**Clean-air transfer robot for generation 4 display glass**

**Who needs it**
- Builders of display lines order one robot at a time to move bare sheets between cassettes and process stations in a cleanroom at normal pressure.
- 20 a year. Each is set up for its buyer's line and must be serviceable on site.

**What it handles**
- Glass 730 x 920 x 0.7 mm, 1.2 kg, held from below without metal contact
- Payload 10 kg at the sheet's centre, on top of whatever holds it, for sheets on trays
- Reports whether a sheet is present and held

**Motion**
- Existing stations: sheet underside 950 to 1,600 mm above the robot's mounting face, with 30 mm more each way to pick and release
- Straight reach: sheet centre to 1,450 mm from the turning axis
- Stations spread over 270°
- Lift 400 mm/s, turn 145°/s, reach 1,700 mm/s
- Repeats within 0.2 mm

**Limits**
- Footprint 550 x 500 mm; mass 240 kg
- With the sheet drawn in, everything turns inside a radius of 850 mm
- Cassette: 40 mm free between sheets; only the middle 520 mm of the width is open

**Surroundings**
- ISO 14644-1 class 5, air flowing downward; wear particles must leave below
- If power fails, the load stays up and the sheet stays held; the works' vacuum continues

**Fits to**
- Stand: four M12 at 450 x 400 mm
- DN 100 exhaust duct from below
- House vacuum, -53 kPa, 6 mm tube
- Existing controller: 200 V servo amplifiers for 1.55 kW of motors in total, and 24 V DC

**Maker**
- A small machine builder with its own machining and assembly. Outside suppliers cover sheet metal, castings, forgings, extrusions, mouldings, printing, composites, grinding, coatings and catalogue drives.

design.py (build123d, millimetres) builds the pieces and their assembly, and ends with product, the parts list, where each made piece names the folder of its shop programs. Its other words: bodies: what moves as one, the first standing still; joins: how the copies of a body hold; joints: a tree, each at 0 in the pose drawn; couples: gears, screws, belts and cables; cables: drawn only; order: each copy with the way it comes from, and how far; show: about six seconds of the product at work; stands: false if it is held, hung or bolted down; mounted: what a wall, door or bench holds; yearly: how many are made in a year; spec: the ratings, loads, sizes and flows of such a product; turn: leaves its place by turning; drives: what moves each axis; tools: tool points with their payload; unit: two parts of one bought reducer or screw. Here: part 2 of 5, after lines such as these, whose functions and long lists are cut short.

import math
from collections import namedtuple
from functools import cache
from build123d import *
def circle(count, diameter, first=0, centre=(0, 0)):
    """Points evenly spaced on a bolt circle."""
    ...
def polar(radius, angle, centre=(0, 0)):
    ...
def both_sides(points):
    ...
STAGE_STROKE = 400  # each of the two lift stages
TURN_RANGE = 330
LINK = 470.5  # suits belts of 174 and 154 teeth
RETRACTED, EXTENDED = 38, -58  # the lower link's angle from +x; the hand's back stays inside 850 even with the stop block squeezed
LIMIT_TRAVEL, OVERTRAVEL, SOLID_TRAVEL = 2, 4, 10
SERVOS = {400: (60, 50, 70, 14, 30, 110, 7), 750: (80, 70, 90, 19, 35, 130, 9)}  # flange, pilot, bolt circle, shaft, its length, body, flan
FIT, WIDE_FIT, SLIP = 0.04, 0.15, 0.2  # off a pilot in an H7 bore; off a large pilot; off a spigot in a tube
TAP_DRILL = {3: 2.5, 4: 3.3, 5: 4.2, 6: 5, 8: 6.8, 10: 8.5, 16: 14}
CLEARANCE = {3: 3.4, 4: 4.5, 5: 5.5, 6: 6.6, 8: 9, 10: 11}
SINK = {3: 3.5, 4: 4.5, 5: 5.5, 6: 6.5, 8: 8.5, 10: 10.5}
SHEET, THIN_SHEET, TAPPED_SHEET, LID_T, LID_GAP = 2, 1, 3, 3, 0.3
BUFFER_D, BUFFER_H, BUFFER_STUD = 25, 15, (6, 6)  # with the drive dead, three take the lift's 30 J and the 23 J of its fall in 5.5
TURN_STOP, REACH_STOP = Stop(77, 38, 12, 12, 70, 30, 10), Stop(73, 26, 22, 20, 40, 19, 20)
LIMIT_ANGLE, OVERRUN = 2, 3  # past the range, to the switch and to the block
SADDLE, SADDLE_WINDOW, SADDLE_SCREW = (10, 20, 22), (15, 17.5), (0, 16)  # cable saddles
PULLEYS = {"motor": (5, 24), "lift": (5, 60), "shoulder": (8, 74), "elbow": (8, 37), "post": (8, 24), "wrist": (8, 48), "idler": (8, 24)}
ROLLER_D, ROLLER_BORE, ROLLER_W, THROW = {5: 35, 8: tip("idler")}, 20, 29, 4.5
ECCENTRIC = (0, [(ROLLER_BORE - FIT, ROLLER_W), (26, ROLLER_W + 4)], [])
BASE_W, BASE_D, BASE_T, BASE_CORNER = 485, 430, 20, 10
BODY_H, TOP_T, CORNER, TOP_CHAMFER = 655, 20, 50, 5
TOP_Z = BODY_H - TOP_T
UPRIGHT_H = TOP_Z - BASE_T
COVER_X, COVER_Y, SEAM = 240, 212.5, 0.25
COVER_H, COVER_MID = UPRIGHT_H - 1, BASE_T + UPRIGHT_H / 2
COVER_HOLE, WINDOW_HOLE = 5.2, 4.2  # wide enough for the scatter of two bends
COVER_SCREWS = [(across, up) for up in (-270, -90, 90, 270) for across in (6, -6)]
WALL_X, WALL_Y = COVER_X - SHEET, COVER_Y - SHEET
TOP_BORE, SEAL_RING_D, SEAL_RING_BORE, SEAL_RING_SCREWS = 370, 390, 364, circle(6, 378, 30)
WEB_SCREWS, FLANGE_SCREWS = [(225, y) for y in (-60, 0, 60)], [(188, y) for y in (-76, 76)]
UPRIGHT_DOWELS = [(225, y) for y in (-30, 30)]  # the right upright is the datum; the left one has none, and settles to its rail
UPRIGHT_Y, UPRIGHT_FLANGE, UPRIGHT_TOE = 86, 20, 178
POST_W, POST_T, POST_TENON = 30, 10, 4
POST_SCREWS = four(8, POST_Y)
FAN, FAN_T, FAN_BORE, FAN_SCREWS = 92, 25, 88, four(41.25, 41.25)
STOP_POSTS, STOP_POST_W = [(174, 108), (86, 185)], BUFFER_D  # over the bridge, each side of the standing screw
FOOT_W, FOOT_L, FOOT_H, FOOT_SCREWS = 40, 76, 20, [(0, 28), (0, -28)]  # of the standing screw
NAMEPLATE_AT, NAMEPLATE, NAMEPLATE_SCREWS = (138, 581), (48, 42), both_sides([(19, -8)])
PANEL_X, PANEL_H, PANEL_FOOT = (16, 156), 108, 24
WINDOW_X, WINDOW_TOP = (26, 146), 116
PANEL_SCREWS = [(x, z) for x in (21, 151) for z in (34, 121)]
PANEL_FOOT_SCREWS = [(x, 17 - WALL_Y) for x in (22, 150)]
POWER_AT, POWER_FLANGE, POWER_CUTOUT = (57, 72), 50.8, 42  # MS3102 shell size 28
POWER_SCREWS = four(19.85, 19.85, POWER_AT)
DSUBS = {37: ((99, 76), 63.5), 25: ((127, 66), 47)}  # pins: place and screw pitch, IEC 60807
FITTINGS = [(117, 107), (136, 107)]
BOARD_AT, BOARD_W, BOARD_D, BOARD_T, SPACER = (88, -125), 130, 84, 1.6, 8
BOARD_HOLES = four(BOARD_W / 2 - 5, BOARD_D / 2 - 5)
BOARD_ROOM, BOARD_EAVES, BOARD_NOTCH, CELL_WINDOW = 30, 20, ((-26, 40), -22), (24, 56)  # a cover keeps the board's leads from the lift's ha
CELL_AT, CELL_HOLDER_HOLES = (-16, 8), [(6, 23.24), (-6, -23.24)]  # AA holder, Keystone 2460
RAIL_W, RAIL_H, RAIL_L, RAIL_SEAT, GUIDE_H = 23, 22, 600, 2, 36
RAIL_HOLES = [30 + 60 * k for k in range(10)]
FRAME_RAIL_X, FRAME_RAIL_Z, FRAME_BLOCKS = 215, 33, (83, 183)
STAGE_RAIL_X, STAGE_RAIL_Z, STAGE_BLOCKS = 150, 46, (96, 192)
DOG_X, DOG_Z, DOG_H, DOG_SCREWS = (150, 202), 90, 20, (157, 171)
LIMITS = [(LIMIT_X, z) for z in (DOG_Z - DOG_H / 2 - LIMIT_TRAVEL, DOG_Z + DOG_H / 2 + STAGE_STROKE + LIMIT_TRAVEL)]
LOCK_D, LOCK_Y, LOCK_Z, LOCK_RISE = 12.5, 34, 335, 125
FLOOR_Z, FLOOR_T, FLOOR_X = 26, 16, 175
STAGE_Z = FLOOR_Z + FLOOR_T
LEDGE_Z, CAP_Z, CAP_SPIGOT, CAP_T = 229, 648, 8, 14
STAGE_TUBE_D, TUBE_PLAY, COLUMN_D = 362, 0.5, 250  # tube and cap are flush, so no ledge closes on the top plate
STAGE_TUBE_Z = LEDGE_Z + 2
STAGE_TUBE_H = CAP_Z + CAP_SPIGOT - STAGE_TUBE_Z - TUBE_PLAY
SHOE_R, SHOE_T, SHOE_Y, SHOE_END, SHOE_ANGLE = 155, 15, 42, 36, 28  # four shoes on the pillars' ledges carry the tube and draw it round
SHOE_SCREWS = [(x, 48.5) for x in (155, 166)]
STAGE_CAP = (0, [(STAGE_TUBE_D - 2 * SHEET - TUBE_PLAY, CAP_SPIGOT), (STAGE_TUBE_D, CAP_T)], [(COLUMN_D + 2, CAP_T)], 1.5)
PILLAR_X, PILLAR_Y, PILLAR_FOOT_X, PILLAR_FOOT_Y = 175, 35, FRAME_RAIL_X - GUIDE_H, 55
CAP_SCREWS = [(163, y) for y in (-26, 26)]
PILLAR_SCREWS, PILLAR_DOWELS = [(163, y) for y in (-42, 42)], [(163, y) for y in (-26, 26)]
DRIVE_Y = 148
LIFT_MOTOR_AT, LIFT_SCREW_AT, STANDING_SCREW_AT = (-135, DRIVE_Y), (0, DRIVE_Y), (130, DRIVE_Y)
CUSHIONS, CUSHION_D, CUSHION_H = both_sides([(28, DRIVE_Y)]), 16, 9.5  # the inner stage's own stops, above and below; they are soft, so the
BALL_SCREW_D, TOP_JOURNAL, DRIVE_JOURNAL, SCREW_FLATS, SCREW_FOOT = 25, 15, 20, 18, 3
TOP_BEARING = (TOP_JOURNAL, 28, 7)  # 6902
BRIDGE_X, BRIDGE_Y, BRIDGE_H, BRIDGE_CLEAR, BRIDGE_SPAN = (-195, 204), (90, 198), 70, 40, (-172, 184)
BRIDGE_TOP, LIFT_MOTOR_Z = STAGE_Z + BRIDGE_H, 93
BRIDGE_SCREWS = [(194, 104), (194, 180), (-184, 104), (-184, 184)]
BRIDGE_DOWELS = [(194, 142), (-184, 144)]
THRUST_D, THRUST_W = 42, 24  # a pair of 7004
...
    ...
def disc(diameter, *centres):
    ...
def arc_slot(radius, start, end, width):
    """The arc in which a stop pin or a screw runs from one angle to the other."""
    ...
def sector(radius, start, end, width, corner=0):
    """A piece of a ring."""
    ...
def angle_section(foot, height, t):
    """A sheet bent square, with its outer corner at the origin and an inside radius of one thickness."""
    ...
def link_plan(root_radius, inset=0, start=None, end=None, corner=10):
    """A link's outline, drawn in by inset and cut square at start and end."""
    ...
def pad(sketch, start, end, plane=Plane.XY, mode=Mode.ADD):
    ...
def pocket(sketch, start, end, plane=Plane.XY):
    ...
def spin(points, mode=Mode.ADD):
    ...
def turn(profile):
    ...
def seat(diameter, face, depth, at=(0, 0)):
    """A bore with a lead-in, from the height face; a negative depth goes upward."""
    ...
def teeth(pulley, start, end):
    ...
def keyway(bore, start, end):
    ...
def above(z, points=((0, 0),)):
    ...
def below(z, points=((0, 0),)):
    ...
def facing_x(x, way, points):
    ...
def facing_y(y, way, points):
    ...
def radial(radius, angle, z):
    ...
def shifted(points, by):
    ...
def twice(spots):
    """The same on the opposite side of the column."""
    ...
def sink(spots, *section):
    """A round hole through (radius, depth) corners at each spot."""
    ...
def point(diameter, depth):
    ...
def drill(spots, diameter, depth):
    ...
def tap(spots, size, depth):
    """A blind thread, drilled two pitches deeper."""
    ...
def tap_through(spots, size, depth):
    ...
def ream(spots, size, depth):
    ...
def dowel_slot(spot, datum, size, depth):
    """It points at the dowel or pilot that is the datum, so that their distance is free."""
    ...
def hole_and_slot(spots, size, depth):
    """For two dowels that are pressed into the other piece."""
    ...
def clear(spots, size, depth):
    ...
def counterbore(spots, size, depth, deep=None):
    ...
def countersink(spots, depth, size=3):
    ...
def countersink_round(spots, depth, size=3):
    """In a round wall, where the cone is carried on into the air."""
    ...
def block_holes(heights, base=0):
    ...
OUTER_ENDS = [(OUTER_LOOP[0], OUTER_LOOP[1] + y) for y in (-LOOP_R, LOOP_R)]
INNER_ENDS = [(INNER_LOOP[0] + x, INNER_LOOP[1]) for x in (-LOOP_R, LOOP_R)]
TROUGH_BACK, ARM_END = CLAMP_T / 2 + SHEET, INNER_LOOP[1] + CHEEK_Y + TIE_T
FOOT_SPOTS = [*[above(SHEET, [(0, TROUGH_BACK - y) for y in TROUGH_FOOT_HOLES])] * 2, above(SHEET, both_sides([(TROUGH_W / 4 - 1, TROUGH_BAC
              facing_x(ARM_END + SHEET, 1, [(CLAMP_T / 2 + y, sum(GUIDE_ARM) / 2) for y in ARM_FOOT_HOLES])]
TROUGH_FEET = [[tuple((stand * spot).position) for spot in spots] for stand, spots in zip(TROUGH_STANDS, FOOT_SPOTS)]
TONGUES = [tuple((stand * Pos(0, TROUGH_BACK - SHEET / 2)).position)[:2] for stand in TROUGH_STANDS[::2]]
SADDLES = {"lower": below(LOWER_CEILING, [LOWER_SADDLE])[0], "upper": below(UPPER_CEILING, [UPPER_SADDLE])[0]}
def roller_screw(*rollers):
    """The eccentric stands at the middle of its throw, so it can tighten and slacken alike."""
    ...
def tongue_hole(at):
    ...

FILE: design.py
def make_stop_post():
    with BuildPart() as part:
        pad(plate(STOP_POST_W, STOP_POST_W), 0, STOP_POST_H)
        tap(above(STOP_POST_H), 8, 17)  # it is turned onto its stud with a spanner
        tap(below(0), BUFFER_STUD[0], BUFFER_STUD[1] + 2)
    return part.part


def make_screw_foot():
    with BuildPart() as part:
        pad(plate(FOOT_W, FOOT_L, 4), 0, FOOT_H)
        pocket(plate(FOOT_W, SCREW_FLATS + 0.1), FOOT_H - SCREW_FOOT, FOOT_H)  # keeps the standing screw from turning
        counterbore(below(0), 8, FOOT_H - SCREW_FOOT)
        tap_through(above(FOOT_H, FOOT_SCREWS), 8, FOOT_H)  # it is screwed down last, where the rotary nut has put it
    return part.part


def make_upright():
    web = FRAME_RAIL_X - RAIL_SEAT
    with BuildPart() as part:
        pad(oblong((UPRIGHT_TOE, WALL_X), (-UPRIGHT_Y, UPRIGHT_Y)), 0, UPRIGHT_H)
        pocket(oblong((UPRIGHT_TOE, web), (UPRIGHT_FLANGE - UPRIGHT_Y, UPRIGHT_Y - UPRIGHT_FLANGE)), 0, UPRIGHT_H)
        pocket(oblong((web, FRAME_RAIL_X), (-RAIL_W / 2 - 0.05, RAIL_W / 2 + 0.05)), 0, UPRIGHT_H)
        tap(facing_x(FRAME_RAIL_X, -1, [(0, FRAME_RAIL_Z - BASE_T + z) for z in RAIL_HOLES]), 6, 14)
        tap(facing_x(WALL_X, 1, [(y, UPRIGHT_H / 2 + z) for y, z in COVER_SCREWS]), 4, 7.5)
        drill(facing_x(WALL_X, 1, [(LOCK_Y, LOCK_Z - BASE_T)]), LOCK_D, WALL_X - web)
        tap(below(0, WEB_SCREWS) + above(UPRIGHT_H, WEB_SCREWS), 10, 23)
        tap(below(0, FLANGE_SCREWS) + above(UPRIGHT_H, FLANGE_SCREWS), 8, 21)
        ream(below(0, UPRIGHT_DOWELS) + above(UPRIGHT_H, UPRIGHT_DOWELS), 8, 10)
        tap_through(facing_y(-UPRIGHT_Y, -1, shifted(LIMITS, (0, -BASE_T))), 8, UPRIGHT_FLANGE)  # M8 x 1
    return part.part


def make_seam_post():
    with BuildPart() as part:
        pad(plate(POST_W, POST_T), 0, UPRIGHT_H + POST_TENON)
        tap_through(facing_y(-POST_T / 2, -1, [(x, UPRIGHT_H / 2 + z) for x, z in COVER_SCREWS]), 4, POST_T)
        tap(below(0, [(x, 0) for x, y in POST_SCREWS if y > 0]), 4, 12)
    return part.part


def corner_cover():
    """A quarter of the casing, from the front seam to the right-hand one."""
    lean = SHEET * math.tan(math.radians(22.5))
    pad(outline([(SEAM, -COVER_Y), (COVER_X - CORNER, -COVER_Y, 2 * SHEET), (COVER_X, CORNER - COVER_Y, 2 * SHEET), (COVER_X, -SEAM), (WALL_X, -SEAM),
                 (WALL_X, CORNER - COVER_Y + lean, SHEET), (COVER_X - CORNER - lean, -WALL_Y, SHEET), (SEAM, -WALL_Y)]), -COVER_H / 2, COVER_H / 2)
    drill(facing_y(-COVER_Y, -1, [p for p in COVER_SCREWS if p[0] > 0]) + facing_x(COVER_X, 1, [p for p in COVER_SCREWS if p[0] < 0]), COVER_HOLE, SHEET)


def make_corner_cover():
    with BuildPart() as part:
        corner_cover()
    return part.part


def make_connector_cover():
    with BuildPart() as part:
        corner_cover()
        pocket(oblong(WINDOW_X, (-COVER_H, WINDOW_TOP - COVER_MID), 2), WALL_Y, COVER_Y, Plane.XZ)
        drill(facing_y(-COVER_Y, -1, shifted(PANEL_SCREWS, (0, -COVER_MID))), WINDOW_HOLE, SHEET)
        tap_through(facing_y(-COVER_Y, -1, shifted(NAMEPLATE_SCREWS, (NAMEPLATE_AT[0], NAMEPLATE_AT[1] - COVER_MID))), 3, SHEET)
    return part.part


def dsub_screws(pins):
    (x, z), pitch = DSUBS[pins]
    return [(x, z - pitch / 2), (x, z + pitch / 2)]


def make_connector_panel():
    lowered = lambda points: shifted(points, (0, -BASE_T))
    with BuildPart() as part:
        pad(angle_section(PANEL_FOOT, PANEL_H, TAPPED_SHEET), *PANEL_X, Plane.YZ)
        drill(facing_y(0, -1, lowered([POWER_AT])), POWER_CUTOUT, TAPPED_SHEET)
        for at, pitch in DSUBS.values():
            pocket(plate(11.4, pitch - 4.5, 2, lowered([at])[0]), -TAPPED_SHEET, 0, Plane.XZ)  # IEC 60807 cut-out
        drill(facing_y(0, -1, lowered(FITTINGS)), 10.2, TAPPED_SHEET)
        tap_through(facing_y(0, -1, lowered(PANEL_SCREWS + POWER_SCREWS + dsub_screws(37) + dsub_screws(25))), 3, TAPPED_SHEET)
        clear(above(TAPPED_SHEET, shifted(PANEL_FOOT_SCREWS, (0, WALL_Y))), 4, TAPPED_SHEET)
    return part.part


def make_nameplate():
    with BuildPart() as part:
        pad(plate(*NAMEPLATE, 2), 0, THIN_SHEET)
        clear(above(THIN_SHEET, NAMEPLATE_SCREWS), 3, THIN_SHEET)
    return part.part


def make_seal_ring():
    with BuildPart() as part:
        pad(disc(SEAL_RING_D - 2 * LID_GAP), 0, LID_T)
        pocket(disc(SEAL_RING_BORE), 0, LID_T)
        countersink(above(LID_T, SEAL_RING_SCREWS), LID_T)
    return part.part


def chain_channel(top, back, lips):
    """A channel round an energy chain; its back and its two lips each begin at their own height."""
    half, flat = TROUGH_W / 2 + SHEET, TROUGH_W / 2 - SHEET
    pad(oblong((-flat, flat), (CLAMP_T / 2, TROUGH_BACK)), back, top)
    for side, start in zip((-1, 1), lips):
        pad(outline([(side * half, TROUGH_BACK, 2 * SHEET), (side * half, -CLAMP_T / 2), (side * TROUGH_W / 2, -CLAMP_T / 2), (side * TROUGH_W / 2, CLAMP_T / 2, SHEET),
                     (0, CLAMP_T / 2), (0, TROUGH_BACK)]), start, top)
    clear(clamp_screws(), 4, SHEET)


def clamp_screws():
    return facing_y(TROUGH_BACK, 1, shifted(CLAMP_SCREWS, (0, CLAMP_RISE)))


def channel_foot():
    pad(Pos(TROUGH_BACK, 0) * Rot(0, 180, 0) * angle_section(TROUGH_FOOT, 3 * SHEET, SHEET), SHEET - TROUGH_W / 2, TROUGH_W / 2 - SHEET, Plane.YZ)
    clear(FOOT_SPOTS[0], 4, SHEET)


def trough_tongue(ceiling):
    half, end = TROUGH_TONGUE[0] / 2, ceiling + TROUGH_TONGUE[1]
    pad(outline([(-half, ceiling - 1), (half, ceiling - 1), (half, end, 2), (-half, end, 2)]), -TROUGH_BACK, -CLAMP_T / 2, Plane.XZ)


def make_outer_trough():
    with BuildPart() as part:
        chain_channel(UPRIGHT_H - 1, 2 * SHEET, (LEAD_GATE, 4 * SHEET))
        channel_foot()
        trough_tongue(UPRIGHT_H)
    return part.part


def make_outer_guide():
    with BuildPart() as part:
        chain_channel(TOP_Z - STAGE_STROKE - SOLID_TRAVEL - STAGE_Z - 1, 2 * SHEET, (4 * SHEET, LEAD_GATE))
        channel_foot()
    return part.part


def make_inner_trough():
    """It stands on its lips, and the leads come in under its back."""
    half, height = TROUGH_W / 2 + SHEET, CAP_Z - STAGE_Z
    with BuildPart() as part:
        chain_channel(height - 1, LEAD_GATE, (LEAD_GATE, LEAD_GATE))
        for side in (1, -1):
            pad(Pos(-side * half, 0) * Rot(0, 90 - 90 * side, 0) * angle_section(half - SHEET, LEAD_GATE, SHEET), SHEET - CLAMP_T / 2, TOE - TROUGH_BACK, Plane.XZ)
        pocket(oblong((-half, half), (-TOE, -CLAMP_T / 2)), TOE_H, LEAD_GATE)
        clear(FOOT_SPOTS[2], 4, SHEET)
        trough_tongue(height)
    return part.part


def make_inner_guide():
    with BuildPart() as part:
        chain_channel(CAP_Z - STAGE_STROKE - SOLID_TRAVEL - INNER_GUIDE_Z - 1, GUIDE_ARM[0], (GUIDE_ARM[1] + 3 * SHEET, LEAD_GATE))
        pad(Pos(ARM_END, CLAMP_T / 2) * angle_section(-ARM_END, ARM_FOOT, SHEET), *GUIDE_ARM)
        clear(FOOT_SPOTS[3], 4, SHEET)
    return part.part


def make_plug_rack():
    """One of two jaws, whose screws squeeze them onto the plugs."""
    with BuildPart() as part:
        pad(oblong(RACK_X, (RACK_GAP / 2, RACK_D), 1.5), 0, RACK_T)
        for x, diameter in RACK_SEATS.values():
            pocket(disc(diameter, (x, 0)), 0, RACK_T)
        clear(facing_y(RACK_D, 1, [(x, RACK_T / 2) for x in RACK_SCREWS]), 4, RACK_D)
    return part.part


def make_junction_board():
    with BuildPart() as part:
        pad(plate(BOARD_W, BOARD_D), 0, BOARD_T)
        drill(above(BOARD_T, BOARD_HOLES), 3.2, BOARD_T)
        drill(above(BOARD_T, shifted(CELL_HOLDER_HOLES, CELL_AT)), 2.64, BOARD_T)
    return part.part


def make_board_cover():
    with BuildPart() as part:
        pad(oblong((-BOARD_W / 2 - BOARD_EAVES, BOARD_W / 2), (-BOARD_D / 2, BOARD_D / 2), 3), 0, SHEET)
        pocket(oblong(BOARD_NOTCH[0], (-BOARD_D, BOARD_NOTCH[1]), 3), 0, SHEET)  # for the leads from the panel
        pocket(plate(*CELL_WINDOW, 3, (CELL_AT[0], CELL_AT[1] + 2)), 0, SHEET)
        clear(above(SHEET, BOARD_HOLES), 3, SHEET)
    return part.part


# ================================================================ middle stage

def floor_plan(belt_window=(), fan_bay=()):
    """The stage floor, with a lobe for the outer chain's guide and one for the inner chain's trough."""
    outer, inner = OUTER_ENDS[1], INNER_ENDS[0]
    return outline([(FLOOR_X, -62), (FLOOR_X, BRIDGE_Y[0]), (BRIDGE_X[1], BRIDGE_Y[0]), (BRIDGE_X[1], BRIDGE_Y[1], 12), *belt_window, (BRIDGE_X[0], BRIDGE_Y[1], 12),
                    (BRIDGE_X[0], BRIDGE_Y[0]), (-FLOOR_X, BRIDGE_Y[0]), (-FLOOR_X, -92), (outer[0] - 24, -92), (outer[0] - 24, outer[1] - 32),
                    (inner[0] - 56, outer[1] - 32), (inner[0] - 18, inner[1] - 23), (inner[0] + 22, inner[1] - 23), *(fan_bay or [(inner[0] + 22, -62)])], 8)


def make_stage_floor():
    fan = FAN / 2 + 6
    with BuildPart() as part:
        pad(floor_plan(BELT_WINDOW, [(INNER_ENDS[0][0] + 22, -fan), (-fan, -fan), (-fan, fan), (fan, fan), (fan, -62)]), 0, FLOOR_T)
        pocket(disc(KEY_WAY_D, *roller_screw(MOTOR_ROLLER)), 0, FLOOR_T)
        counterbore(below(0, both_sides(PILLAR_SCREWS)), 10, FLOOR_T)
        counterbore(below(0, BRIDGE_SCREWS), 8, FLOOR_T)
        hole_and_slot(above(FLOOR_T, PILLAR_DOWELS), 8, 10.5)  # the left pillar has none: it settles to its rail
        ream(above(FLOOR_T, BRIDGE_DOWELS), 8, 10)
        tap(above(FLOOR_T, roller_screw(NUT_ROLLER)), 5, 10)
        drill(above(FLOOR_T, FLOOR_CUSHIONS), CUSHION_D + 8, CUSHION_SINK)  # with room to bulge
        tap_through(above(FLOOR_T - CUSHION_SINK, FLOOR_CUSHIONS), 5, FLOOR_T - CUSHION_SINK)
        tap(above(FLOOR_T, [p[:2] for p in TROUGH_FEET[1] + TROUGH_FEET[2]]), 4, 10)
    return part.part


def make_stage_pillar():
    face, height, ledge = STAGE_RAIL_X - RAIL_SEAT, CAP_Z - STAGE_Z, LEDGE_Z - STAGE_Z
    half = [(PILLAR_FOOT_Y, 0), (PILLAR_FOOT_Y, ledge), (PILLAR_Y, ledge, 6.5), (PILLAR_Y, height)]
    with BuildPart() as part:
        pad(outline(half + [(-y, *more) for y, *more in half[::-1]]), face, PILLAR_FOOT_X, Plane.YZ)
        pocket(oblong((PILLAR_X, PILLAR_FOOT_X), (-PILLAR_FOOT_Y, PILLAR_FOOT_Y)), TOP_Z - STAGE_STROKE - SOLID_TRAVEL - STAGE_Z, height)
        pocket(oblong((face, STAGE_RAIL_X), (-RAIL_W / 2 - 0.05, RAIL_W / 2 + 0.05)), 0, height)
        tap(facing_x(STAGE_RAIL_X, -1, [(0, STAGE_RAIL_Z - STAGE_Z + z) for z in RAIL_HOLES]), 6, 14)
        counterbore(facing_x(face, -1, block_holes(FRAME_BLOCKS, STAGE_Z)), 6, PILLAR_FOOT_X - face, 7.5)
        tap(below(0, PILLAR_SCREWS), 10, 25)
        ream(below(0, PILLAR_DOWELS), 8, 10)
        tap(above(height, CAP_SCREWS), 6, 15)
        tap(above(ledge, [(x, side * y) for x, y in SHOE_SCREWS for side in (1, -1)]), 4, 12)
        drill(facing_x(face, -1, [(LOCK_Y, LOCK_Z - LOCK_RISE - STAGE_Z)]), LOCK_D, PILLAR_FOOT_X - face)
        tap(facing_y(-PILLAR_FOOT_Y, -1, [(x, DOG_Z - STAGE_Z) for x in DOG_SCREWS]), 4, 10)
    return part.part


def make_limit_dog():
    with BuildPart() as part:
        pad(oblong(DOG_X, (-DOG_H / 2, DOG_H / 2), 2), 0, SHEET)
        clear(above(SHEET, [(x, 0) for x in DOG_SCREWS]), 4, SHEET)
    return part.part


def shoe_screws(z):
    return twice([spot for side in (1, -1) for spot in radial(STAGE_TUBE_D / 2, side * SHOE_ANGLE, z)])


def make_stage_tube():
    with BuildPart() as part:
        pad(disc(STAGE_TUBE_D), 0, STAGE_TUBE_H)
        pocket(disc(STAGE_TUBE_D - 2 * SHEET), 0, STAGE_TUBE_H)
        clear(shoe_screws(LEDGE_Z + SHOE_T / 2 - STAGE_TUBE_Z), 4, SHEET + 1)
    return part.part


def make_tube_shoe():
    outside = STAGE_TUBE_D / 2 - SHEET - 0.02
    with BuildPart() as part:
        with BuildSketch() as plan:
            Circle(outside)
            Circle(SHOE_R, mode=Mode.SUBTRACT)
            add(outline([(SHOE_Y / math.tan(math.radians(SHOE_END)), SHOE_Y), (STAGE_TUBE_D, SHOE_Y), polar(STAGE_TUBE_D, SHOE_END)]), mode=Mode.INTERSECT)
            fillet(plan.vertices(), 2)
        extrude(amount=SHOE_T)
        clear(above(SHOE_T, SHOE_SCREWS), 4, SHOE_T)
        tap(radial(outside, SHOE_ANGLE, SHOE_T / 2), 4, 10)
    return part.part


def make_stage_cap():
    with BuildPart() as part:
        turn(STAGE_CAP)
        counterbore(above(CAP_T, both_sides(CAP_SCREWS)), 6, CAP_T)
        seat(TOP_BEARING[1], 0, -TOP_BEARING[2] - 2, LIFT_SCREW_AT)  # the outer ring floats in it
        tap(below(0, CUSHIONS), 5, 9)
        tongue_hole(TONGUES[1])
    return part.part


def make_drive_bridge():
    flange, pilot, bolts = SERVOS[750][:3]
    motor_face, (x, y), r = LIFT_MOTOR_Z - STAGE_Z, roller_screw(NUT_ROLLER)[0], KEY_WAY_D / 2
    with BuildPart() as part:
        pad(oblong(BRIDGE_X, BRIDGE_Y, 12), 0, BRIDGE_H)
        pocket(oblong(BRIDGE_SPAN, BRIDGE_Y), 0, BRIDGE_CLEAR)
        pocket(oblong((x - r, x + r), (y - 3 * r, y + r), 12), 0, BRIDGE_H)
        pocket(plate(flange + 4, flange + 4, 8, LIFT_MOTOR_AT), motor_face, BRIDGE_H)
        seat(pilot, motor_face, motor_face - BRIDGE_CLEAR, LIFT_MOTOR_AT)
        tap_through(above(motor_face, circle(4, bolts, 45, LIFT_MOTOR_AT)), 6, motor_face - BRIDGE_CLEAR)
        seat(THRUST_D, BRIDGE_H, THRUST_W, LIFT_SCREW_AT)
        pocket(disc(35, LIFT_SCREW_AT), BRIDGE_CLEAR, BRIDGE_H)
        tap(above(BRIDGE_H, shifted(BEARING_CAP_SCREWS, LIFT_SCREW_AT)), 4, 10)
        seat(ROTARY_D, BRIDGE_H, BRIDGE_H - BRIDGE_CLEAR, STANDING_SCREW_AT)
        tap(above(BRIDGE_H, shifted(ROTARY_SCREWS, STANDING_SCREW_AT)), 5, 13)
        tap(below(BRIDGE_CLEAR, roller_screw(MOTOR_ROLLER)), 5, 10)
        tap(below(0, BRIDGE_SCREWS), 8, 20)
        hole_and_slot(below(0, BRIDGE_DOWELS), 8, 10.5)
    return part.part


def make_bearing_cap():
    with BuildPart() as part:
        turn(BEARING_CAP)
        counterbore(above(8, BEARING_CAP_SCREWS), 4, 8)
    return part.part


def make_screw_pulley():
    with BuildPart() as part:
        turn(SCREW_PULLEY)
        teeth("lift", 2, PULLEY_H)
        keyway(DRIVE_JOURNAL, 0, PULLEY_H)
    return part.part


def make_nut_pulley():
    with BuildPart() as part:
        turn(NUT_PULLEY)
        teeth("lift", NUT_PULLEY[0], PULLEY_H)
        counterbore(below(NUT_PULLEY[0], ROTARY_NUT_SCREWS), 5, 35, 6)
    return part.part


def make_motor_pulley():
    (hub, top), shaft = MOTOR_PULLEY[1][-1], SERVOS[750][3]
    with BuildPart() as part:
        turn(MOTOR_PULLEY)
        teeth("motor", MOTOR_PULLEY[0], PULLEY_H)
        keyway(shaft, 0, top)
        tap_through(radial(hub / 2, 0, SET_SCREW_Z), 4, hub / 4)
    return part.part


def make_pulley_retainer():
    with BuildPart() as part:
        turn(PULLEY_RETAINER)
        clear(below(PULLEY_RETAINER[0]), 6, -PULLEY_RETAINER[0])
    return part.part


def make_pulley_spacer():
    with BuildPart() as part:
        turn(PULLEY_SPACER)
    return part.part


def make_eccentric():
    top = ECCENTRIC[1][-1][1]
    with BuildPart() as part:
        turn(ECCENTRIC)
        counterbore(above(top, [(THROW, 0)]), 5, top)
        sink(above(top, [(-6, 0)]), (2.1, 0), *point(4.2, 6))  # for the pin that turns it
    return part.part


# ================================================================ inner stage

def make_cheek():
    height = DECK_Z - CHEEK_Z
    with BuildPart() as part:
        pad(oblong((CHEEK_X - CHEEK_T, CHEEK_X), (-CHEEK_Y, CHEEK_Y)), 0, height)
        counterbore(facing_x(CHEEK_X - CHEEK_T, -1, block_holes(STAGE_BLOCKS, CHEEK_Z)), 6, CHEEK_T)
        drill(facing_x(CHEEK_X, 1, [(LOCK_Y, LOCK_Z - 2 * LOCK_RISE - CHEEK_Z)]), LOCK_D, CHEEK_T)
        tap(above(height, CHEEK_SCREWS), 8, 21)
        ream(above(height, CHEEK_DOWELS), 8, 10)
        for side in (1, -1):
            tap(facing_y(side * CHEEK_Y, side, [(x, TIE_MID - CHEEK_Z + z) for x, z in TIE_SCREWS if x > 0]), 6, 12)
    return part.part


def make_carriage_tie():
    with BuildPart() as part:
        pad(plate(2 * CHEEK_X, TIE_H, 3), 0, TIE_T)
        clear(above(TIE_T, TIE_SCREWS), 6, TIE_T)
        tap_through(above(TIE_T, [(x, z - TIE_MID) for x, y, z in TROUGH_FEET[3]] + [(x, RACK_Z + RACK_T / 2 - TIE_MID) for x in RACK_SCREWS]), 4, TIE_T)
    return part.part

def make_deck():
    top = DECK_T + DECK_BOSS
    with BuildPart() as part:
        with BuildSketch() as plan:
            Circle(COLUMN_D / 2)
            add(oblong((-SEAT_W / 2, SEAT_W / 2), (0, DRIVE_Y + SEAT_D / 2), 10))
            fillet([v for v in plan.vertices() if abs(math.hypot(v.X, v.Y) - COLUMN_D / 2) < 1e-4 and v.Y > 1], 8)
        extrude(amount=DECK_T)
        pad(disc(COLUMN_BORE - SLIP), DECK_T, top)
        pad(plate(2 * CHEEK_X - 1, 2 * COLUMN_D), 0, top, mode=Mode.INTERSECT)  # flats clear the guide blocks
        seat(DECK_BORE, top, top)
        pocket(disc(NUT_D + 1, LIFT_SCREW_AT), 0, DECK_T)  # the nut seat is tightened once the screw stands in its bearings
        pocket(oblong((-SEAT_W, SEAT_W), (TONGUE_Y, 2 * DRIVE_Y)), DECK_T - TONGUE_STEP, DECK_T)
        pocket(plate(*CABLE_SLOT, 9.5, (0, CABLE_SLOT_Y)), 0, top)
        tap(above(top, HOUSING_SCREWS), 6, 14)
        counterbore(above(top, both_sides(CHEEK_SCREWS)), 8, top, SINK[8] + DECK_BOSS)
        clear(above(DECK_T, shifted(SEAT_SCREWS, LIFT_SCREW_AT)), 6, DECK_T)
        clear(below(0, TUBE_SCREWS), 5, DECK_T)
        ream(below(0, both_sides(CHEEK_DOWELS)), 8, 10.5)
    return part.part


def make_nut_seat():
    with BuildPart() as part:
        pad(plate(SEAT_W, SEAT_D, 10), 0, SEAT_H)
        seat(NUT_D, 0, -SEAT_H)
        tap(below(0, NUT_SCREWS) + above(SEAT_H, SEAT_SCREWS), 6, 20)
    return part.part


def hatch_screws(diameter):
    return [spot for angle, z in HATCH_SCREWS for spot in radial(diameter / 2, angle, z)]


def shells(foot):
    return [Pos(0, 0, foot + WAIST[0] + LID_GAP) * Rot(0, 0, angle) for angle in (-90, 90)]


def make_column_tube():
    with BuildPart() as part:
        turn(COLUMN_TUBE)
        spin([(d / 2, z) for d, span in ((WAIST_D, WAIST[::-1]), (COLUMN_D + 2, WAIST)) for z in span], Mode.SUBTRACT)
        pocket(plate(*HATCH), -COLUMN_D, COLUMN_D, Plane.XZ)
        tap(below(0, TUBE_SCREWS), 5, 12)
        tap(above(COLUMN_H, RING_SCREWS), 4, 12)
        tap_through([shell * spot for shell in shells(0) for spot in hatch_screws(WAIST_D)], 3, 9)
    return part.part


def make_hatch_shell():
    with BuildPart() as part:
        pad(sector((COLUMN_D - SHELL_T) / 2, SHELL_GAP - 90, 90 - SHELL_GAP, SHELL_T), 0, SHELL_H)
        countersink_round(hatch_screws(COLUMN_D), SHELL_T)
    return part.part


def make_column_ring():
    with BuildPart() as part:
        turn(COLUMN_RING)
        counterbore(above(RING_T, RING_SCREWS), 4, RING_T)
    return part.part


def sensor_port(outside, bore, angle, z):
    """M8 x 1 through a round wall, with a spot face for the lock nut."""
    drill(radial(outside / 2, angle, z), 17, 1)
    tap_through(radial(outside / 2, angle, z), 8, (outside - bore) / 2 + 1)


def make_turn_housing():
    with BuildPart() as part:
        turn(TURN_HOUSING)
        tap(below(0, GEAR_SCREWS), 5, 11)
        clear(above(HOUSING_FLANGE[1], HOUSING_SCREWS), 6, HOUSING_FLANGE[1] - HOUSING_FLANGE[0])
        tap(above(HOUSING_H, TURN_CAP_SCREWS), 5, 12.5)
        pocket(oblong((-HOUSING_D, HOUSING_D), (-HOUSING_D, -HOUSING_FLAT)), *HOUSING_FLANGE)
        sensor_port(HOUSING_D, TAPER_D, 180, TURN_SENSOR_Z)
    return part.part


def make_turn_cap():
    reach = SLIDER_ANGLE / 2 + TURN_STOP.angle
    with BuildPart() as part:
        turn(TURN_CAP)
        pocket(sector(TURN_STOP.radius, 90 - reach, 90 + reach, TURN_STOP.groove, 3.5), TURN_CAP_T - TURN_STOP.depth, TURN_CAP_T)
        counterbore(above(TURN_CAP_T, TURN_CAP_SCREWS), 5, TURN_CAP_T - HOUSING_H + TAPER_SEATS[1], TURN_STOP.depth + SINK[5])
        tap(cup_screws(TURN_CAP[1][-1][0], TURN_CAP_T), 4, 10)
    return part.part


def make_stop_slider():
    with BuildPart() as part:
        pad(sector(TURN_STOP.radius, 90 - SLIDER_ANGLE / 2, 90 + SLIDER_ANGLE / 2, TURN_STOP.groove - 0.8, 2), 0, TURN_STOP.depth)
        drill(above(TURN_STOP.depth, [(0, TURN_STOP.radius)]), TURN_STOP.pin, TURN_STOP.depth)  # reamed
    return part.part


def make_stop_block(stop=TURN_STOP):
    with BuildPart() as part:
        pad(sector(stop.radius, 0, stop.angle, stop.width), 0, stop.height)
    return part.part


def make_reach_stop_block():
    return make_stop_block(REACH_STOP)


def cup_screws(diameter, cap_top=0):
    return [spot for angle in range(45, 360, 90) for spot in radial(diameter / 2, angle, cap_top + 5 - CUP_SKIRT)]


def ribbon_screws(radius, angle=RIBBON_CLAMP_ANGLE, foot=RIBBON_CLAMP_Z):
    return [spot for z in (CLAMP_LAND / 2, RIBBON_CLAMP_H - CLAMP_LAND / 2) for spot in radial(radius, angle, foot + z)]


def make_coil_cup():
    wall = COIL_CUP_BORE / 2
    with BuildPart() as part:
        turn(COIL_CUP)
        pocket(oblong(CUP_GATE, (-COIL_CUP_D, 0)), -CUP_SKIRT, CUP_H)
        pocket(sector(wall - 10, RIBBON_CLAMP_ANGLE - 7.5, RIBBON_CLAMP_ANGLE + 7.5, 20, 5.5), RIBBON_CLAMP_Z - 0.5, CUP_FLOOR)  # for the clamp's lower land
        countersink_round(cup_screws(COIL_CUP_D), (COIL_CUP_D - TURN_CAP_D) / 2, 4)
        countersink_round(ribbon_screws(COIL_CUP_D / 2), (COIL_CUP_D - COIL_CUP_BORE) / 2)
    return part.part


def make_ribbon_clamp():
    """The coil's second turn slides on its rounded back."""
    wall, half = COIL_CUP_BORE / 2, RIBBON_CLAMP_W / 2
    with BuildPart() as part:
        with BuildSketch():
            add(outline([(wall - RIBBON_CLAMP_T, -half, 2.5), (wall + 1, -half), (wall + 1, half), (wall - RIBBON_CLAMP_T, half, 2.5)]))
            Circle(wall, mode=Mode.INTERSECT)
        extrude(amount=RIBBON_CLAMP_H)
        pocket(oblong((RIBBON_SEAT, wall), (-half, half)), CLAMP_LAND, RIBBON_CLAMP_H - CLAMP_LAND)
        tap_through(ribbon_screws(wall, 0, 0), 3, RIBBON_CLAMP_T)
    return part.part


def make_preload_shim():
    with BuildPart() as part:
        pad(disc(TAPER_D - 0.5), 0, SHIM_T)
        pocket(disc(TURN_CAP[2][0][0]), 0, SHIM_T)
    return part.part


def make_motor_flange():
    with BuildPart() as part:
        turn(MOTOR_FLANGE)
        clear(below(0, GEAR_SCREWS), 5, FLANGE_T)
        tap(below(0, circle(4, SERVOS[400][2], 45)), 5, 11)
    return part.part


# ================================================================ turning support

def make_turn_shaft():
    with BuildPart() as part:
        turn(TURN_SHAFT)
        clear(below(0, FLEX_SCREWS), 8, SHAFT_FLOOR)
        tap(above(TURN_SHAFT_H, SUPPORT_SCREWS), 8, 16)
        sink(radial(COLLAR_D / 2, 0, TURN_SENSOR_Z - FLEX_H), (TURN_MARK_D / 2, 0), *point(TURN_MARK_D, 4))  # the limit switch opens over it, past either end of the range
    return part.part


def make_coil_spool():
    swing = TURN_RANGE / 2 + OVERRUN - 0.75  # the rest is the pin's play
    with BuildPart() as part:
        turn(COIL_SPOOL)
        pocket(arc_slot(TURN_STOP.radius, 90 - swing, 90 + swing, TURN_STOP.pin + 2), 0, TURN_PIN_OUT)
        clear(above(SPOOL_H, SUPPORT_SCREWS), 8, SPOOL_H)
    return part.part


def make_support_base():
    with BuildPart() as part:
        turn(SUPPORT_BASE)
        pocket(plate(*COIL_SLOT, 9.5, COIL_SLOT_AT), 0, SUPPORT_T + 3)
        counterbore(above(SUPPORT_FLOOR, SUPPORT_SCREWS), 8, SUPPORT_FLOOR)
        counterbore(below(0, DRUM_SCREWS), 5, SUPPORT_T)
    return part.part


def make_support_drum():
    with BuildPart() as part:
        turn(SUPPORT_DRUM)
        pocket(plate(*DRUM_WINDOW), 0, DRUM_D, Plane.XZ)  # for the reach motor's plugs
        tap(below(0, DRUM_SCREWS) + above(DRUM_H, DRUM_SCREWS), 5, 14)
        drill(radial(DRUM_D / 2, 0, DRUM_PORT_Z - DRUM_Z), BUSH_HOLE, (DRUM_D - DRUM_BORE) / 2 + 1)
    return part.part


def make_shoulder_housing():
    with BuildPart() as part:
        turn(SHOULDER_HOUSING)
        pocket(oblong((NECK_SLOT_X, NECK_D), (-NECK_D, NECK_D)), *NECK_SLOT)  # the hand's cable and tube swing in this slot, and stay 3 clear of its edge with a stop block squeezed
        tap(below(0, GEAR_SCREWS), 5, 11)
        clear(above(NECK_FLANGE, DRUM_SCREWS), 5, NECK_FLANGE)
        tap(above(NECK_H, SHOULDER_INNER), 5, 15)
        sensor_port(NECK_D, 72, 180, CABLE_HOLE_Z)
    return part.part


# Where the reach's two stop blocks begin, one behind each end of the pin's swing
PIN_ANGLE = round(math.degrees(REACH_STOP.pin / 2 / REACH_STOP.radius)) + OVERRUN
REACH_BLOCKS = (90 + EXTENDED - PIN_ANGLE - REACH_STOP.angle, 90 + RETRACTED + PIN_ANGLE)


def make_shoulder_pulley():
    top = SHOULDER_PULLEY[1][-1][1]
    with BuildPart() as part:
        turn(SHOULDER_PULLEY)
        teeth("shoulder", LOWER_BELT_Z - SHOULDER_PULLEY_Z, top)
        pocket(sector(REACH_STOP.radius, REACH_BLOCKS[0], REACH_BLOCKS[1] + REACH_STOP.angle, REACH_STOP.groove, 3.5), top - REACH_STOP.depth, top)
        clear(above(SHOULDER_WEB, SHOULDER_INNER), 5, SHOULDER_WEB)
    return part.part


# ================================================================ lower link

def make_reach_shaft():
    with BuildPart() as part:
        turn(REACH_SHAFT)
        clear(below(0, FLEX_SCREWS), 8, SHAFT_FLOOR)
        tap_through(above(REACH_SHAFT_H, PLATE_HUB_SCREWS), 6, 12)
        ream(above(REACH_SHAFT_H, PLATE_HUB_DOWEL), 6, 6)
        drill(radial(35, 0, CABLE_HOLE_Z - FLEX_H), SHAFT_PORT, 12)
        for end in (RETRACTED + LIMIT_ANGLE + MARK_ANGLE, EXTENDED - LIMIT_ANGLE - MARK_ANGLE):  # the limit switch opens over these
            drill(radial(35, 180 - end, CABLE_HOLE_Z - FLEX_H), MARK_D, 12)
    return part.part


def fixing_plate_plan(play=0):
    with BuildSketch() as plan:
        Circle(PLATE_D / 2 + play)
        Rectangle(PLATE_W + 2 * play, 2 * PLATE_D, mode=Mode.INTERSECT)
        fillet([v for v in plan.vertices() if abs(v.X) > 1], 7 + play)
    return plan.sketch


def make_fixing_plate():
    with BuildPart() as part:
        with BuildSketch() as plan:
            add(fixing_plate_plan())
            Circle(PLATE_HUB / 2)
            fillet([v for v in plan.vertices() if abs(math.hypot(v.X, v.Y) - PLATE_HUB / 2) < 1e-4 and abs(v.Y) > 1], 10)
        extrude(amount=PLATE_T)
        seat(REACH_FLANGE, 0, -2)
        pocket(disc(40), 0, PLATE_T)
        counterbore(above(PLATE_T, PLATE_HUB_SCREWS + PLATE_END_SCREWS), 6, PLATE_T)
        ream(below(2, PLATE_HUB_DOWEL), 6, 6.5)
        hole_and_slot(below(0, PLATE_END_DOWELS), 6, 6.5)
        drill(below(0, [(0, REACH_STOP.radius)]), REACH_STOP.pin, PLATE_T)  # reamed
    return part.part


def make_shoulder_hub():
    with BuildPart() as part:
        turn(SHOULDER_HUB)
        counterbore(below(0, HUB_SCREWS), 6, LOWER_Z - HUB_Z)
        tap_through(above(SHOULDER_Z - HUB_Z, SHOULDER_OUTER), 5, SHOULDER_Z - HUB_Z)
    return part.part


def make_lower_link():
    elbow, plate_seat, bearing = (LINK, 0), PLATE_Z - LOWER_Z, ELBOW_Z - LOWER_Z
    with BuildPart() as part:
        pad(link_plan(SHOULDER_R), 0, LOWER_H)
        chamfer(part.edges().group_by(Axis.Z)[-1], LINK_CHAMFER)
        # from above: the shoulder's room, the fixing plate's seats, the lid's recess and the elbow bearing's seat
        pocket(link_plan(SHOULDER_R - ROOM_FLARE, SHOULDER_WALL - ROOM_FLARE, end=SHOULDER_ROOM_END), LOWER_FLOOR, LOWER_H)
        pocket(fixing_plate_plan(0.3), plate_seat, LOWER_H)
        pocket(link_plan(SHOULDER_R, TOP_LID_RIM, end=TOP_LID_END, corner=7), LOWER_H - LID_T, LOWER_H)
        seat(ARM_RING[1], LOWER_H, ARM_RING[2], elbow)
        pocket(disc(ARM_LEDGE_BORE, elbow), LOWER_CEILING, bearing)
        # from below: the belt's room, wider at the idlers and deeper each side of the saddle's rib, and the lid's recess
        seat(HUB_SPIGOT, 0, -LOWER_FLOOR)
        pocket(link_plan(SHOULDER_R, LOWER_WALL, *LOWER_ROOM), 0, LOWER_CEILING)
        pocket(link_plan(SHOULDER_R, END_WALL, start=LOWER_RIB[1]), 0, LOWER_CEILING)
        pocket(link_plan(SHOULDER_R, IDLER_WALL, *IDLER_ROOM), 0, LOWER_CEILING)
        for span in ((LOWER_ROOM[0], LOWER_RIB[0]), (LOWER_RIB[1], LOWER_ROOM[1])):
            pocket(link_plan(SHOULDER_R, LOWER_WALL, *span), LOWER_CEILING, LOWER_H - LOWER_ROOF)
        pocket(link_plan(SHOULDER_R, LID_RIM, *LOWER_LID, corner=7), 0, BOX_LID_T)
        tap(above(plate_seat, PLATE_END_SCREWS), 6, 12.5)
        ream(above(plate_seat, PLATE_END_DOWELS), 6, 6)
        tap(above(LOWER_H - LID_T, [p for p in TOP_LID_SCREWS if p[0] < LOWER_ROOM[0]]), 3, 6)
        tap(below(BOX_LID_T, LOWER_LID_SCREWS), 4, 12)
        tap_through(above(LOWER_H - LID_T, [p for p in TOP_LID_SCREWS if p[0] > LOWER_ROOM[0]]), 3, LOWER_ROOF - LID_T)
        tap_through(above(bearing, shifted(ARM_OUTER, elbow)), 5, bearing - LOWER_CEILING)
        tap(below(0, [p for p in HUB_SCREWS if p[0] < HUB_SPIGOT / 2]), 6, 13.5)
        tap_through(below(0, [p for p in HUB_SCREWS if p[0] > HUB_SPIGOT / 2]), 6, LOWER_FLOOR)
        tap(below(0, shifted(POST_BASE_SCREWS, elbow)), 5, 12)
        ream(below(0, shifted(POST_BASE_DOWELS, elbow)), 6, 6.5)
        tap(below(LOWER_CEILING, roller_screw(*LOWER_ROLLERS)), 5, 10)
        tap([SADDLES["lower"] * Pos(*SADDLE_SCREW)], 4, 8.5)
    return part.part


def make_shoulder_lid():
    with BuildPart() as part:
        pad(link_plan(SHOULDER_R, TOP_LID_RIM + LID_GAP, end=TOP_LID_END - LID_GAP, corner=7), 0, LID_T)
        countersink(above(LID_T, TOP_LID_SCREWS), LID_T)
    return part.part


def make_lower_lid():
    with BuildPart() as part:
        pad(link_plan(SHOULDER_R, LID_RIM + LID_GAP, LOWER_LID[0] + LID_GAP, LOWER_LID[1] - LID_GAP, corner=7), 0, BOX_LID_T)
        pocket(disc(POST_BASE[1][0][0] + 2 * LID_GAP, (LINK, 0)), 0, BOX_LID_T)  # it comes off past the post base
        pocket(disc(KEY_WAY_D, *roller_screw(*LOWER_ROLLERS)), 0, BOX_LID_T)
        countersink(below(0, LOWER_LID_SCREWS), BOX_LID_T, 4)
    return part.part


def make_post_base():
    with BuildPart() as part:
        turn(POST_BASE)
        pocket(oblong((-68, 0), (-8, 8), 7), POST_BASE[2][0][1], POST_BASE_T)  # cable way under the post
        tap(above(POST_BASE_T, POST_FOOT_SCREWS), 5, 11)
        counterbore(below(0, POST_BASE_SCREWS), 5, POST_BASE_T)
        ream(above(POST_BASE_T, POST_BASE_DOWELS), 6, 6)
    return part.part


def make_elbow_post():
    with BuildPart() as part:
        turn(ELBOW_POST)
        clear(below(0, POST_FOOT_SCREWS), 5, POST_FLANGE)
        tap(above(POST_H, POST_TOP_SCREWS), 4, 13)
    return part.part


def make_post_pulley():
    top, half_tooth = UPPER_BELT_W + 1, 180 / PULLEYS["post"][1]
    with BuildPart() as part:
        turn(POST_PULLEY)
        teeth("post", 0, top)
        for angle in POST_TOP_ANGLES:  # turning the pulley in these slots squares the hand to its travel
            pocket(arc_slot(POST_TOP_CIRCLE / 2, angle - half_tooth, angle + half_tooth, CLEARANCE[4]), POST_PULLEY[2][0][1], top)
    return part.part


def make_clamp_ring():
    with BuildPart() as part:
        pad(disc(CLAMP_RING_D), 0, SHEET)
        pocket(disc(POST_BORE), 0, SHEET)
        clear(above(SHEET, POST_TOP_SCREWS), 4, SHEET)
    return part.part


# ================================================================ upper link

def make_elbow_pulley():
    with BuildPart() as part:
        turn(ELBOW_PULLEY)
        teeth("elbow", 0, LOWER_BELT_W + 1)
        counterbore(below(0, ARM_INNER), 5, ELBOW_Z - LOWER_BELT_Z, ELBOW_Z - LOWER_BELT_Z - ELBOW_WEB)
    return part.part


def upper_room(inset, corner, gap=0):
    """The upper link's belt room, or its lid; they reach round the elbow's boss, so that the belt clears the post pulley's wall."""
    boss = ARM_HUB_D / 2 + 2 + gap
    with BuildSketch() as plan:
        add(link_plan(ELBOW_R, inset + gap, start=UPPER_ROOM + gap, corner=corner))
        Circle(boss, mode=Mode.SUBTRACT)
        fillet([v for v in plan.vertices() if abs(math.hypot(v.X, v.Y) - boss) < 1e-4], 12 - gap)
    return plan.sketch


def make_upper_link():
    wrist = (LINK, 0)
    with BuildPart() as part:
        pad(link_plan(ELBOW_R), 0, UPPER_H)
        chamfer(part.edges().group_by(Axis.Z)[-1], LINK_CHAMFER)
        pad(disc(ARM_HUB_D), -ELBOW_BOSS, 0)
        # from above: the post pulley's room and the wrist bearing's seat
        pocket(disc(ELBOW_OPENING), UPPER_FLOOR, UPPER_H)
        pocket(disc(POST_D + 2), -ELBOW_BOSS, UPPER_FLOOR)
        seat(ARM_RING[1], UPPER_H, WRIST_SEAT, wrist)
        pocket(disc(ARM_LEDGE_BORE, wrist), UPPER_CEILING, UPPER_H)
        # from below: the belt's room, deeper each side of the saddle's rib, and the lid's recess
        seat(ARM_RECESS, -ELBOW_BOSS, -ELBOW_BOSS - 0.5)
        pocket(upper_room(UPPER_WALL, 10), 0, UPPER_CEILING)
        for span in ((UPPER_DEEP, UPPER_RIB[0]), (UPPER_RIB[1], LINK - ELBOW_R + 10)):
            pocket(link_plan(ELBOW_R, UPPER_WALL, *span), UPPER_CEILING, UPPER_H - UPPER_ROOF)
        pocket(upper_room(LID_RIM, 7), 0, BOX_LID_T)
        counterbore(above(UPPER_FLOOR, ARM_INNER), 5, UPPER_FLOOR + ELBOW_BOSS)
        tap_through(above(UPPER_H - WRIST_SEAT, shifted(ARM_OUTER, wrist)), 5, UPPER_H - WRIST_SEAT - UPPER_CEILING)
        tap(above(UPPER_H, ELBOW_CAP_SCREWS), 3, 7)
        tap(below(BOX_LID_T, UPPER_LID_SCREWS), 4, 12)
        tap(below(UPPER_CEILING, roller_screw(UPPER_ROLLER)), 5, 9)
        tap([SADDLES["upper"] * Pos(*SADDLE_SCREW)], 4, 8.5)
    return part.part


def make_upper_lid():
    with BuildPart() as part:
        pad(upper_room(LID_RIM, 7, LID_GAP), 0, BOX_LID_T)
        pocket(outline([(0, -ELBOW_R), (TONGUE_END[0], -ELBOW_R), (TONGUE_END[1], ELBOW_R), (0, ELBOW_R)]), 0, BOX_LID_T - SHEET)
        pocket(disc(LID_PLUG_D, *roller_screw(UPPER_ROLLER), (LINK, 0)), 0, BOX_LID_T)
        countersink(below(0, UPPER_LID_SCREWS), BOX_LID_T, 4)
    return part.part


def make_elbow_cap():
    with BuildPart() as part:
        turn(ELBOW_CAP)
        countersink(above(ELBOW_CAP_T, ELBOW_CAP_SCREWS), ELBOW_CAP_T)
    return part.part


# ================================================================ hand

def make_wrist_pulley():
    top = WRIST_PULLEY[1][-1][1]
    with BuildPart() as part:
        turn(WRIST_PULLEY)
        teeth("wrist", 0, UPPER_BELT_W + 1)
        clear(below(WRIST_WEB, ARM_INNER), 5, WRIST_Z - UPPER_BELT_Z - WRIST_WEB)
        clear(below(WRIST_WEB, TOOL_SCREWS), 6, top - WRIST_WEB)
        ream(above(top, TOOL_DOWEL), 6, 6)
    return part.part


def make_wrist_flange():
    top, recess = HAND_Z - FLANGE_Z, WRIST_FLANGE[2][1][1]
    with BuildPart() as part:
        turn(WRIST_FLANGE)
        with BuildSketch() as relief:  # clears the bearing's outer ring
            Circle(WRIST_SKIRT / 2)
            Circle(ARM_HUB_D / 2, mode=Mode.SUBTRACT)
        extrude(amount=WRIST_RELIEF, mode=Mode.SUBTRACT)
        tap_through(below(recess, TOOL_SCREWS), 6, top + 4 - recess)
        ream(below(recess, TOOL_DOWEL), 6, 6.5)
        counterbore(below(WRIST_RELIEF, WRIST_SCREWS), 6, top - WRIST_RELIEF)
        ream(above(top, WRIST_DOWEL), 6, 6)
    return part.part

def make_hand_base():
    wing, roof, holder_seat = HAND_T - WING_T, HAND_T - HAND_ROOF, FINGER_Z - HOLDER_T - FINGER_SHIM_T - HAND_Z
    with BuildPart() as part:
        pad(outline([(-HAND_X, HAND_FRONT, 4), (HAND_X, HAND_FRONT, 4), (HAND_X, HAND_SIDE, 20), (0, HAND_APEX, 70), (-HAND_X, HAND_SIDE, 20)]), 0, HAND_T)
        for side in (1, -1):
            pocket(oblong((side * HAND_BLOCK_X, side * HAND_X), (HAND_FRONT, HAND_APEX)), 0, wing)
            pocket(oblong([side * (FINGER_X + x * (HOLDER_W / 2 + 1)) for x in (-1, 1)], (HAND_FRONT - 10, HOLDER_BACK + 1), 6.5), holder_seat, HAND_T)
            pocket(oblong([side * (PAD_X + x * (RIB_W / 2 + 0.5)) for x in (-1, 1)], (HAND_FRONT - 10, RIB_Y[0] + 1), 6.5), FINGER_Z - RIB_H - 0.5 - HAND_Z, holder_seat)
            for corners in HAND_POCKETS:
                pocket(outline([(side * x, y) for x, y in corners], 6.5), 0, HAND_T - HAND_SKIN)
            for xs, ys in WING_POCKETS:
                pocket(oblong([side * x for x in xs], ys, 6.5), wing, holder_seat - WING_SKIN)
        seat(WRIST_PILOT, 0, -4.5)
        pocket(plate(*HAND_ROOM, 10, HAND_LID_AT), 0, roof)
        pocket(disc(HAND_HOLLOW), 0, roof)
        pocket(oblong((-14, 14), (HAND_LID_AT[1], 0)), 0, roof)  # cable way from the wrist
        pocket(plate(*HAND_LID, 7, HAND_LID_AT), 0, LID_T)
        tap(below(0, WRIST_SCREWS), 6, 13)
        dowel_slot(*below(0, WRIST_DOWEL), (0, 0), 6, 6.5)
        tap(below(LID_T, HAND_LID_SCREWS), 3, 6)
        tap_through(above(holder_seat, both_sides(HOLDER_SCREWS)), 8, holder_seat - wing)
        drill(above(holder_seat, both_sides(FINGER_SCREWS)), CLEARANCE[8] + 1, 1)  # so that the finger screws don't bottom
        tap_through(above(HAND_T, both_sides(shifted(AMPLIFIER_SCREWS, (AMPLIFIER_X, BOX_Y)))), 3, HAND_ROOF)
        drill(above(HAND_T, HAND_PORTS), 9, HAND_ROOF)
        for at, diameter in BOX_PORTS.items():
            drill(above(HAND_T, [at]), diameter, HAND_ROOF)
    return part.part


def make_hand_lid():
    with BuildPart() as part:
        pad(plate(*[size - 2 * LID_GAP for size in HAND_LID], 7, HAND_LID_AT), 0, LID_T)
        countersink(below(0, HAND_LID_SCREWS), LID_T)
    return part.part


def make_finger_holder():
    with BuildPart() as part:
        pad(oblong((FINGER_X - HOLDER_W / 2, FINGER_X + HOLDER_W / 2), (HAND_FRONT, HOLDER_BACK), 6.5), 0, HOLDER_T)
        pocket(oblong((PAD_X - RIB_W / 2 - 0.1, PAD_X + RIB_W / 2 + 0.1), (HAND_FRONT - 10, RIB_Y[0] + 1), 6.5), 0, HOLDER_T)  # locates the finger's rib
        tap_through(above(HOLDER_T, FINGER_SCREWS), 8, HOLDER_T)
        clear(above(HOLDER_T, HOLDER_SCREWS), 8, HOLDER_T)
    return part.part


def make_finger_shim():
    with BuildPart() as part:
        pad(plate(*FINGER_SHIM), 0, FINGER_SHIM_T)
        clear(above(FINGER_SHIM_T), 8, FINGER_SHIM_T)
    return part.part


def strip_plan(play=0):
    return oblong((PAD_X - STRIP_W / 2 + play, PAD_X + STRIP_W / 2 - play), (CHANNEL_Y[1] - 4 + play, CHANNEL_Y[0] + 4 - play), 3)


def make_right_finger():
    pads, (inner, outer), flare = [(PAD_X, y) for y in PAD_ROWS], (PAD_X - RIB_W / 2, PAD_X + RIB_W / 2), RIB_FLARE[0]
    edge = lambda y: FINGER_INNER + FINGER_EDGE + (FINGER_W - TIP_W) * max(0, (y - FINGER_KNEE) / (FINGER_TIP - FINGER_KNEE))
    rib = lambda y: outer + flare * (y - RIB_Y[1]) / (RIB_FLARE[2] - RIB_Y[1])
    bays = [(edge, inner, span) for span in INNER_POCKETS] + [(rib, FINGER_OUTER - FINGER_EDGE, span) for span in OUTER_POCKETS] + [(edge, TIP_SPINE, TIP_POCKET)]
    with BuildPart() as part:
        pad(outline([(FINGER_INNER, FINGER_ROOT, 2), (FINGER_INNER, FINGER_KNEE), (FINGER_OUTER - TIP_W, FINGER_TIP, 8),
                     (FINGER_OUTER, FINGER_TIP, 8), (FINGER_OUTER, FINGER_ROOT, 2)]), 0, FINGER_T)
        pad(outline([(inner, RIB_Y[0]), (inner, RIB_Y[1]), (outer, RIB_Y[1]), (outer + flare, RIB_FLARE[2], 20), (outer, RIB_FLARE[1], 20), (outer, RIB_Y[0])], 6.5), -RIB_H, 0)
        for left, right, (back, ahead) in bays:
            pocket(outline([(left(back), back), (left(ahead), ahead), (right, ahead), (right, back)], 6.5), 0, FINGER_T - FINGER_SKIN)
        pocket(strip_plan(), -RIB_H, THIN_SHEET - RIB_H)
        pocket(oblong((PAD_X - CHANNEL_W / 2, PAD_X + CHANNEL_W / 2), CHANNEL_Y[::-1], 2.2), -RIB_H, 4.5 - RIB_H)  # vacuum channel
        clear(above(FINGER_T, FINGER_SCREWS), 8, FINGER_T)
        drill(above(FINGER_T, pads), 3.4, FINGER_T + RIB_H)
        drill(above(FINGER_T, pads), CUP_D + 3, CUP_FLANGE - CUP_SQUEEZE)
        tap(above(FINGER_T, [p for at in pads for p in shifted(PAD_SCREWS, at)] + REST_PINS) + below(0, HEAD_PLATE_SCREWS), 3, 5.2)
        tap_through(above(FINGER_T, GUARD_SCREWS), 4, FINGER_T)
        sink(below(-RIB_H, [(PAD_X, FEED_Y)]), (2.1, 0), *point(4.2, RIB_H + FINGER_T / 2 + 2.2))
        sink(facing_x(FINGER_INNER, -1, [(FEED_Y, FINGER_T / 2)]), (2.5, 0), (2.5, 6), (TAP_DRILL[5] / 2, 6), *point(TAP_DRILL[5], PAD_X - FINGER_INNER - 1))
    return part.part


def make_left_finger():
    with BuildPart() as part:
        add(make_right_finger())
        mirror(about=Plane.YZ, mode=Mode.REPLACE)
    return part.part


def make_channel_strip():
    with BuildPart() as part:
        pad(strip_plan(0.1), 0, THIN_SHEET)
    return part.part


def make_pad_frame():
    with BuildPart() as part:
        pad(plate(PAD, PAD, 1.5), 0, PAD_T)
        pocket(disc(CUP_D + 0.5), 0, PAD_T)
        countersink(above(PAD_T, PAD_SCREWS), PAD_T)
    return part.part


def make_rest_pin():
    with BuildPart() as part:
        turn(REST_PIN)
        counterbore(above(PIN_H), 3, PIN_H, PIN_H - PIN_FLOOR)
    return part.part


def make_fibre_guard():
    width = GUARD_X[1] - GUARD_X[0]
    with BuildPart() as part:
        pad(angle_section(width, GUARD_H, THIN_SHEET), -GUARD_L / 2, GUARD_L / 2, Plane.XZ)
        clear(above(THIN_SHEET, shifted(GUARD_SCREWS, (-GUARD_X[0], -GUARD_Y))), 4, THIN_SHEET)
    return part.part


def make_head_plate():
    with BuildPart() as part:
        pad(oblong(HEAD_PLATE[:2], (-HEAD_PLATE[2] / 2, HEAD_PLATE[2] / 2), 2), 0, TAPPED_SHEET)
        clear(above(TAPPED_SHEET, shifted(HEAD_PLATE_SCREWS, (0, -HEAD_AT[1]))), 3, TAPPED_SHEET)
        tap_through(above(TAPPED_SHEET, shifted(HEAD_SCREWS, (0, -HEAD_AT[1]))), 3, TAPPED_SHEET)
    return part.part


def box_screws(inset):
    """One in each end of the amplifier cover and one in its front."""
    middle = [(0, CARRIER_T / 2 + 0.5)]
    return facing_x(BOX_W / 2 - inset, 1, middle) + facing_x(inset - BOX_W / 2, -1, middle) + facing_y(inset - BOX_D / 2, -1, middle)


def make_amplifier_carrier():
    with BuildPart() as part:
        pad(plate(BOX_W - 2 * THIN_SHEET, BOX_D - 2 * THIN_SHEET, 2), 0, CARRIER_T)
        clear(above(CARRIER_T, both_sides(shifted(AMPLIFIER_SCREWS, (AMPLIFIER_X, 0)))), 3, CARRIER_T)
        for (x, y), diameter in BOX_PORTS.items():
            drill(above(CARRIER_T, [(x, y - BOX_Y)]), diameter, CARRIER_T)
        tap(box_screws(THIN_SHEET), 3, 6)
    return part.part
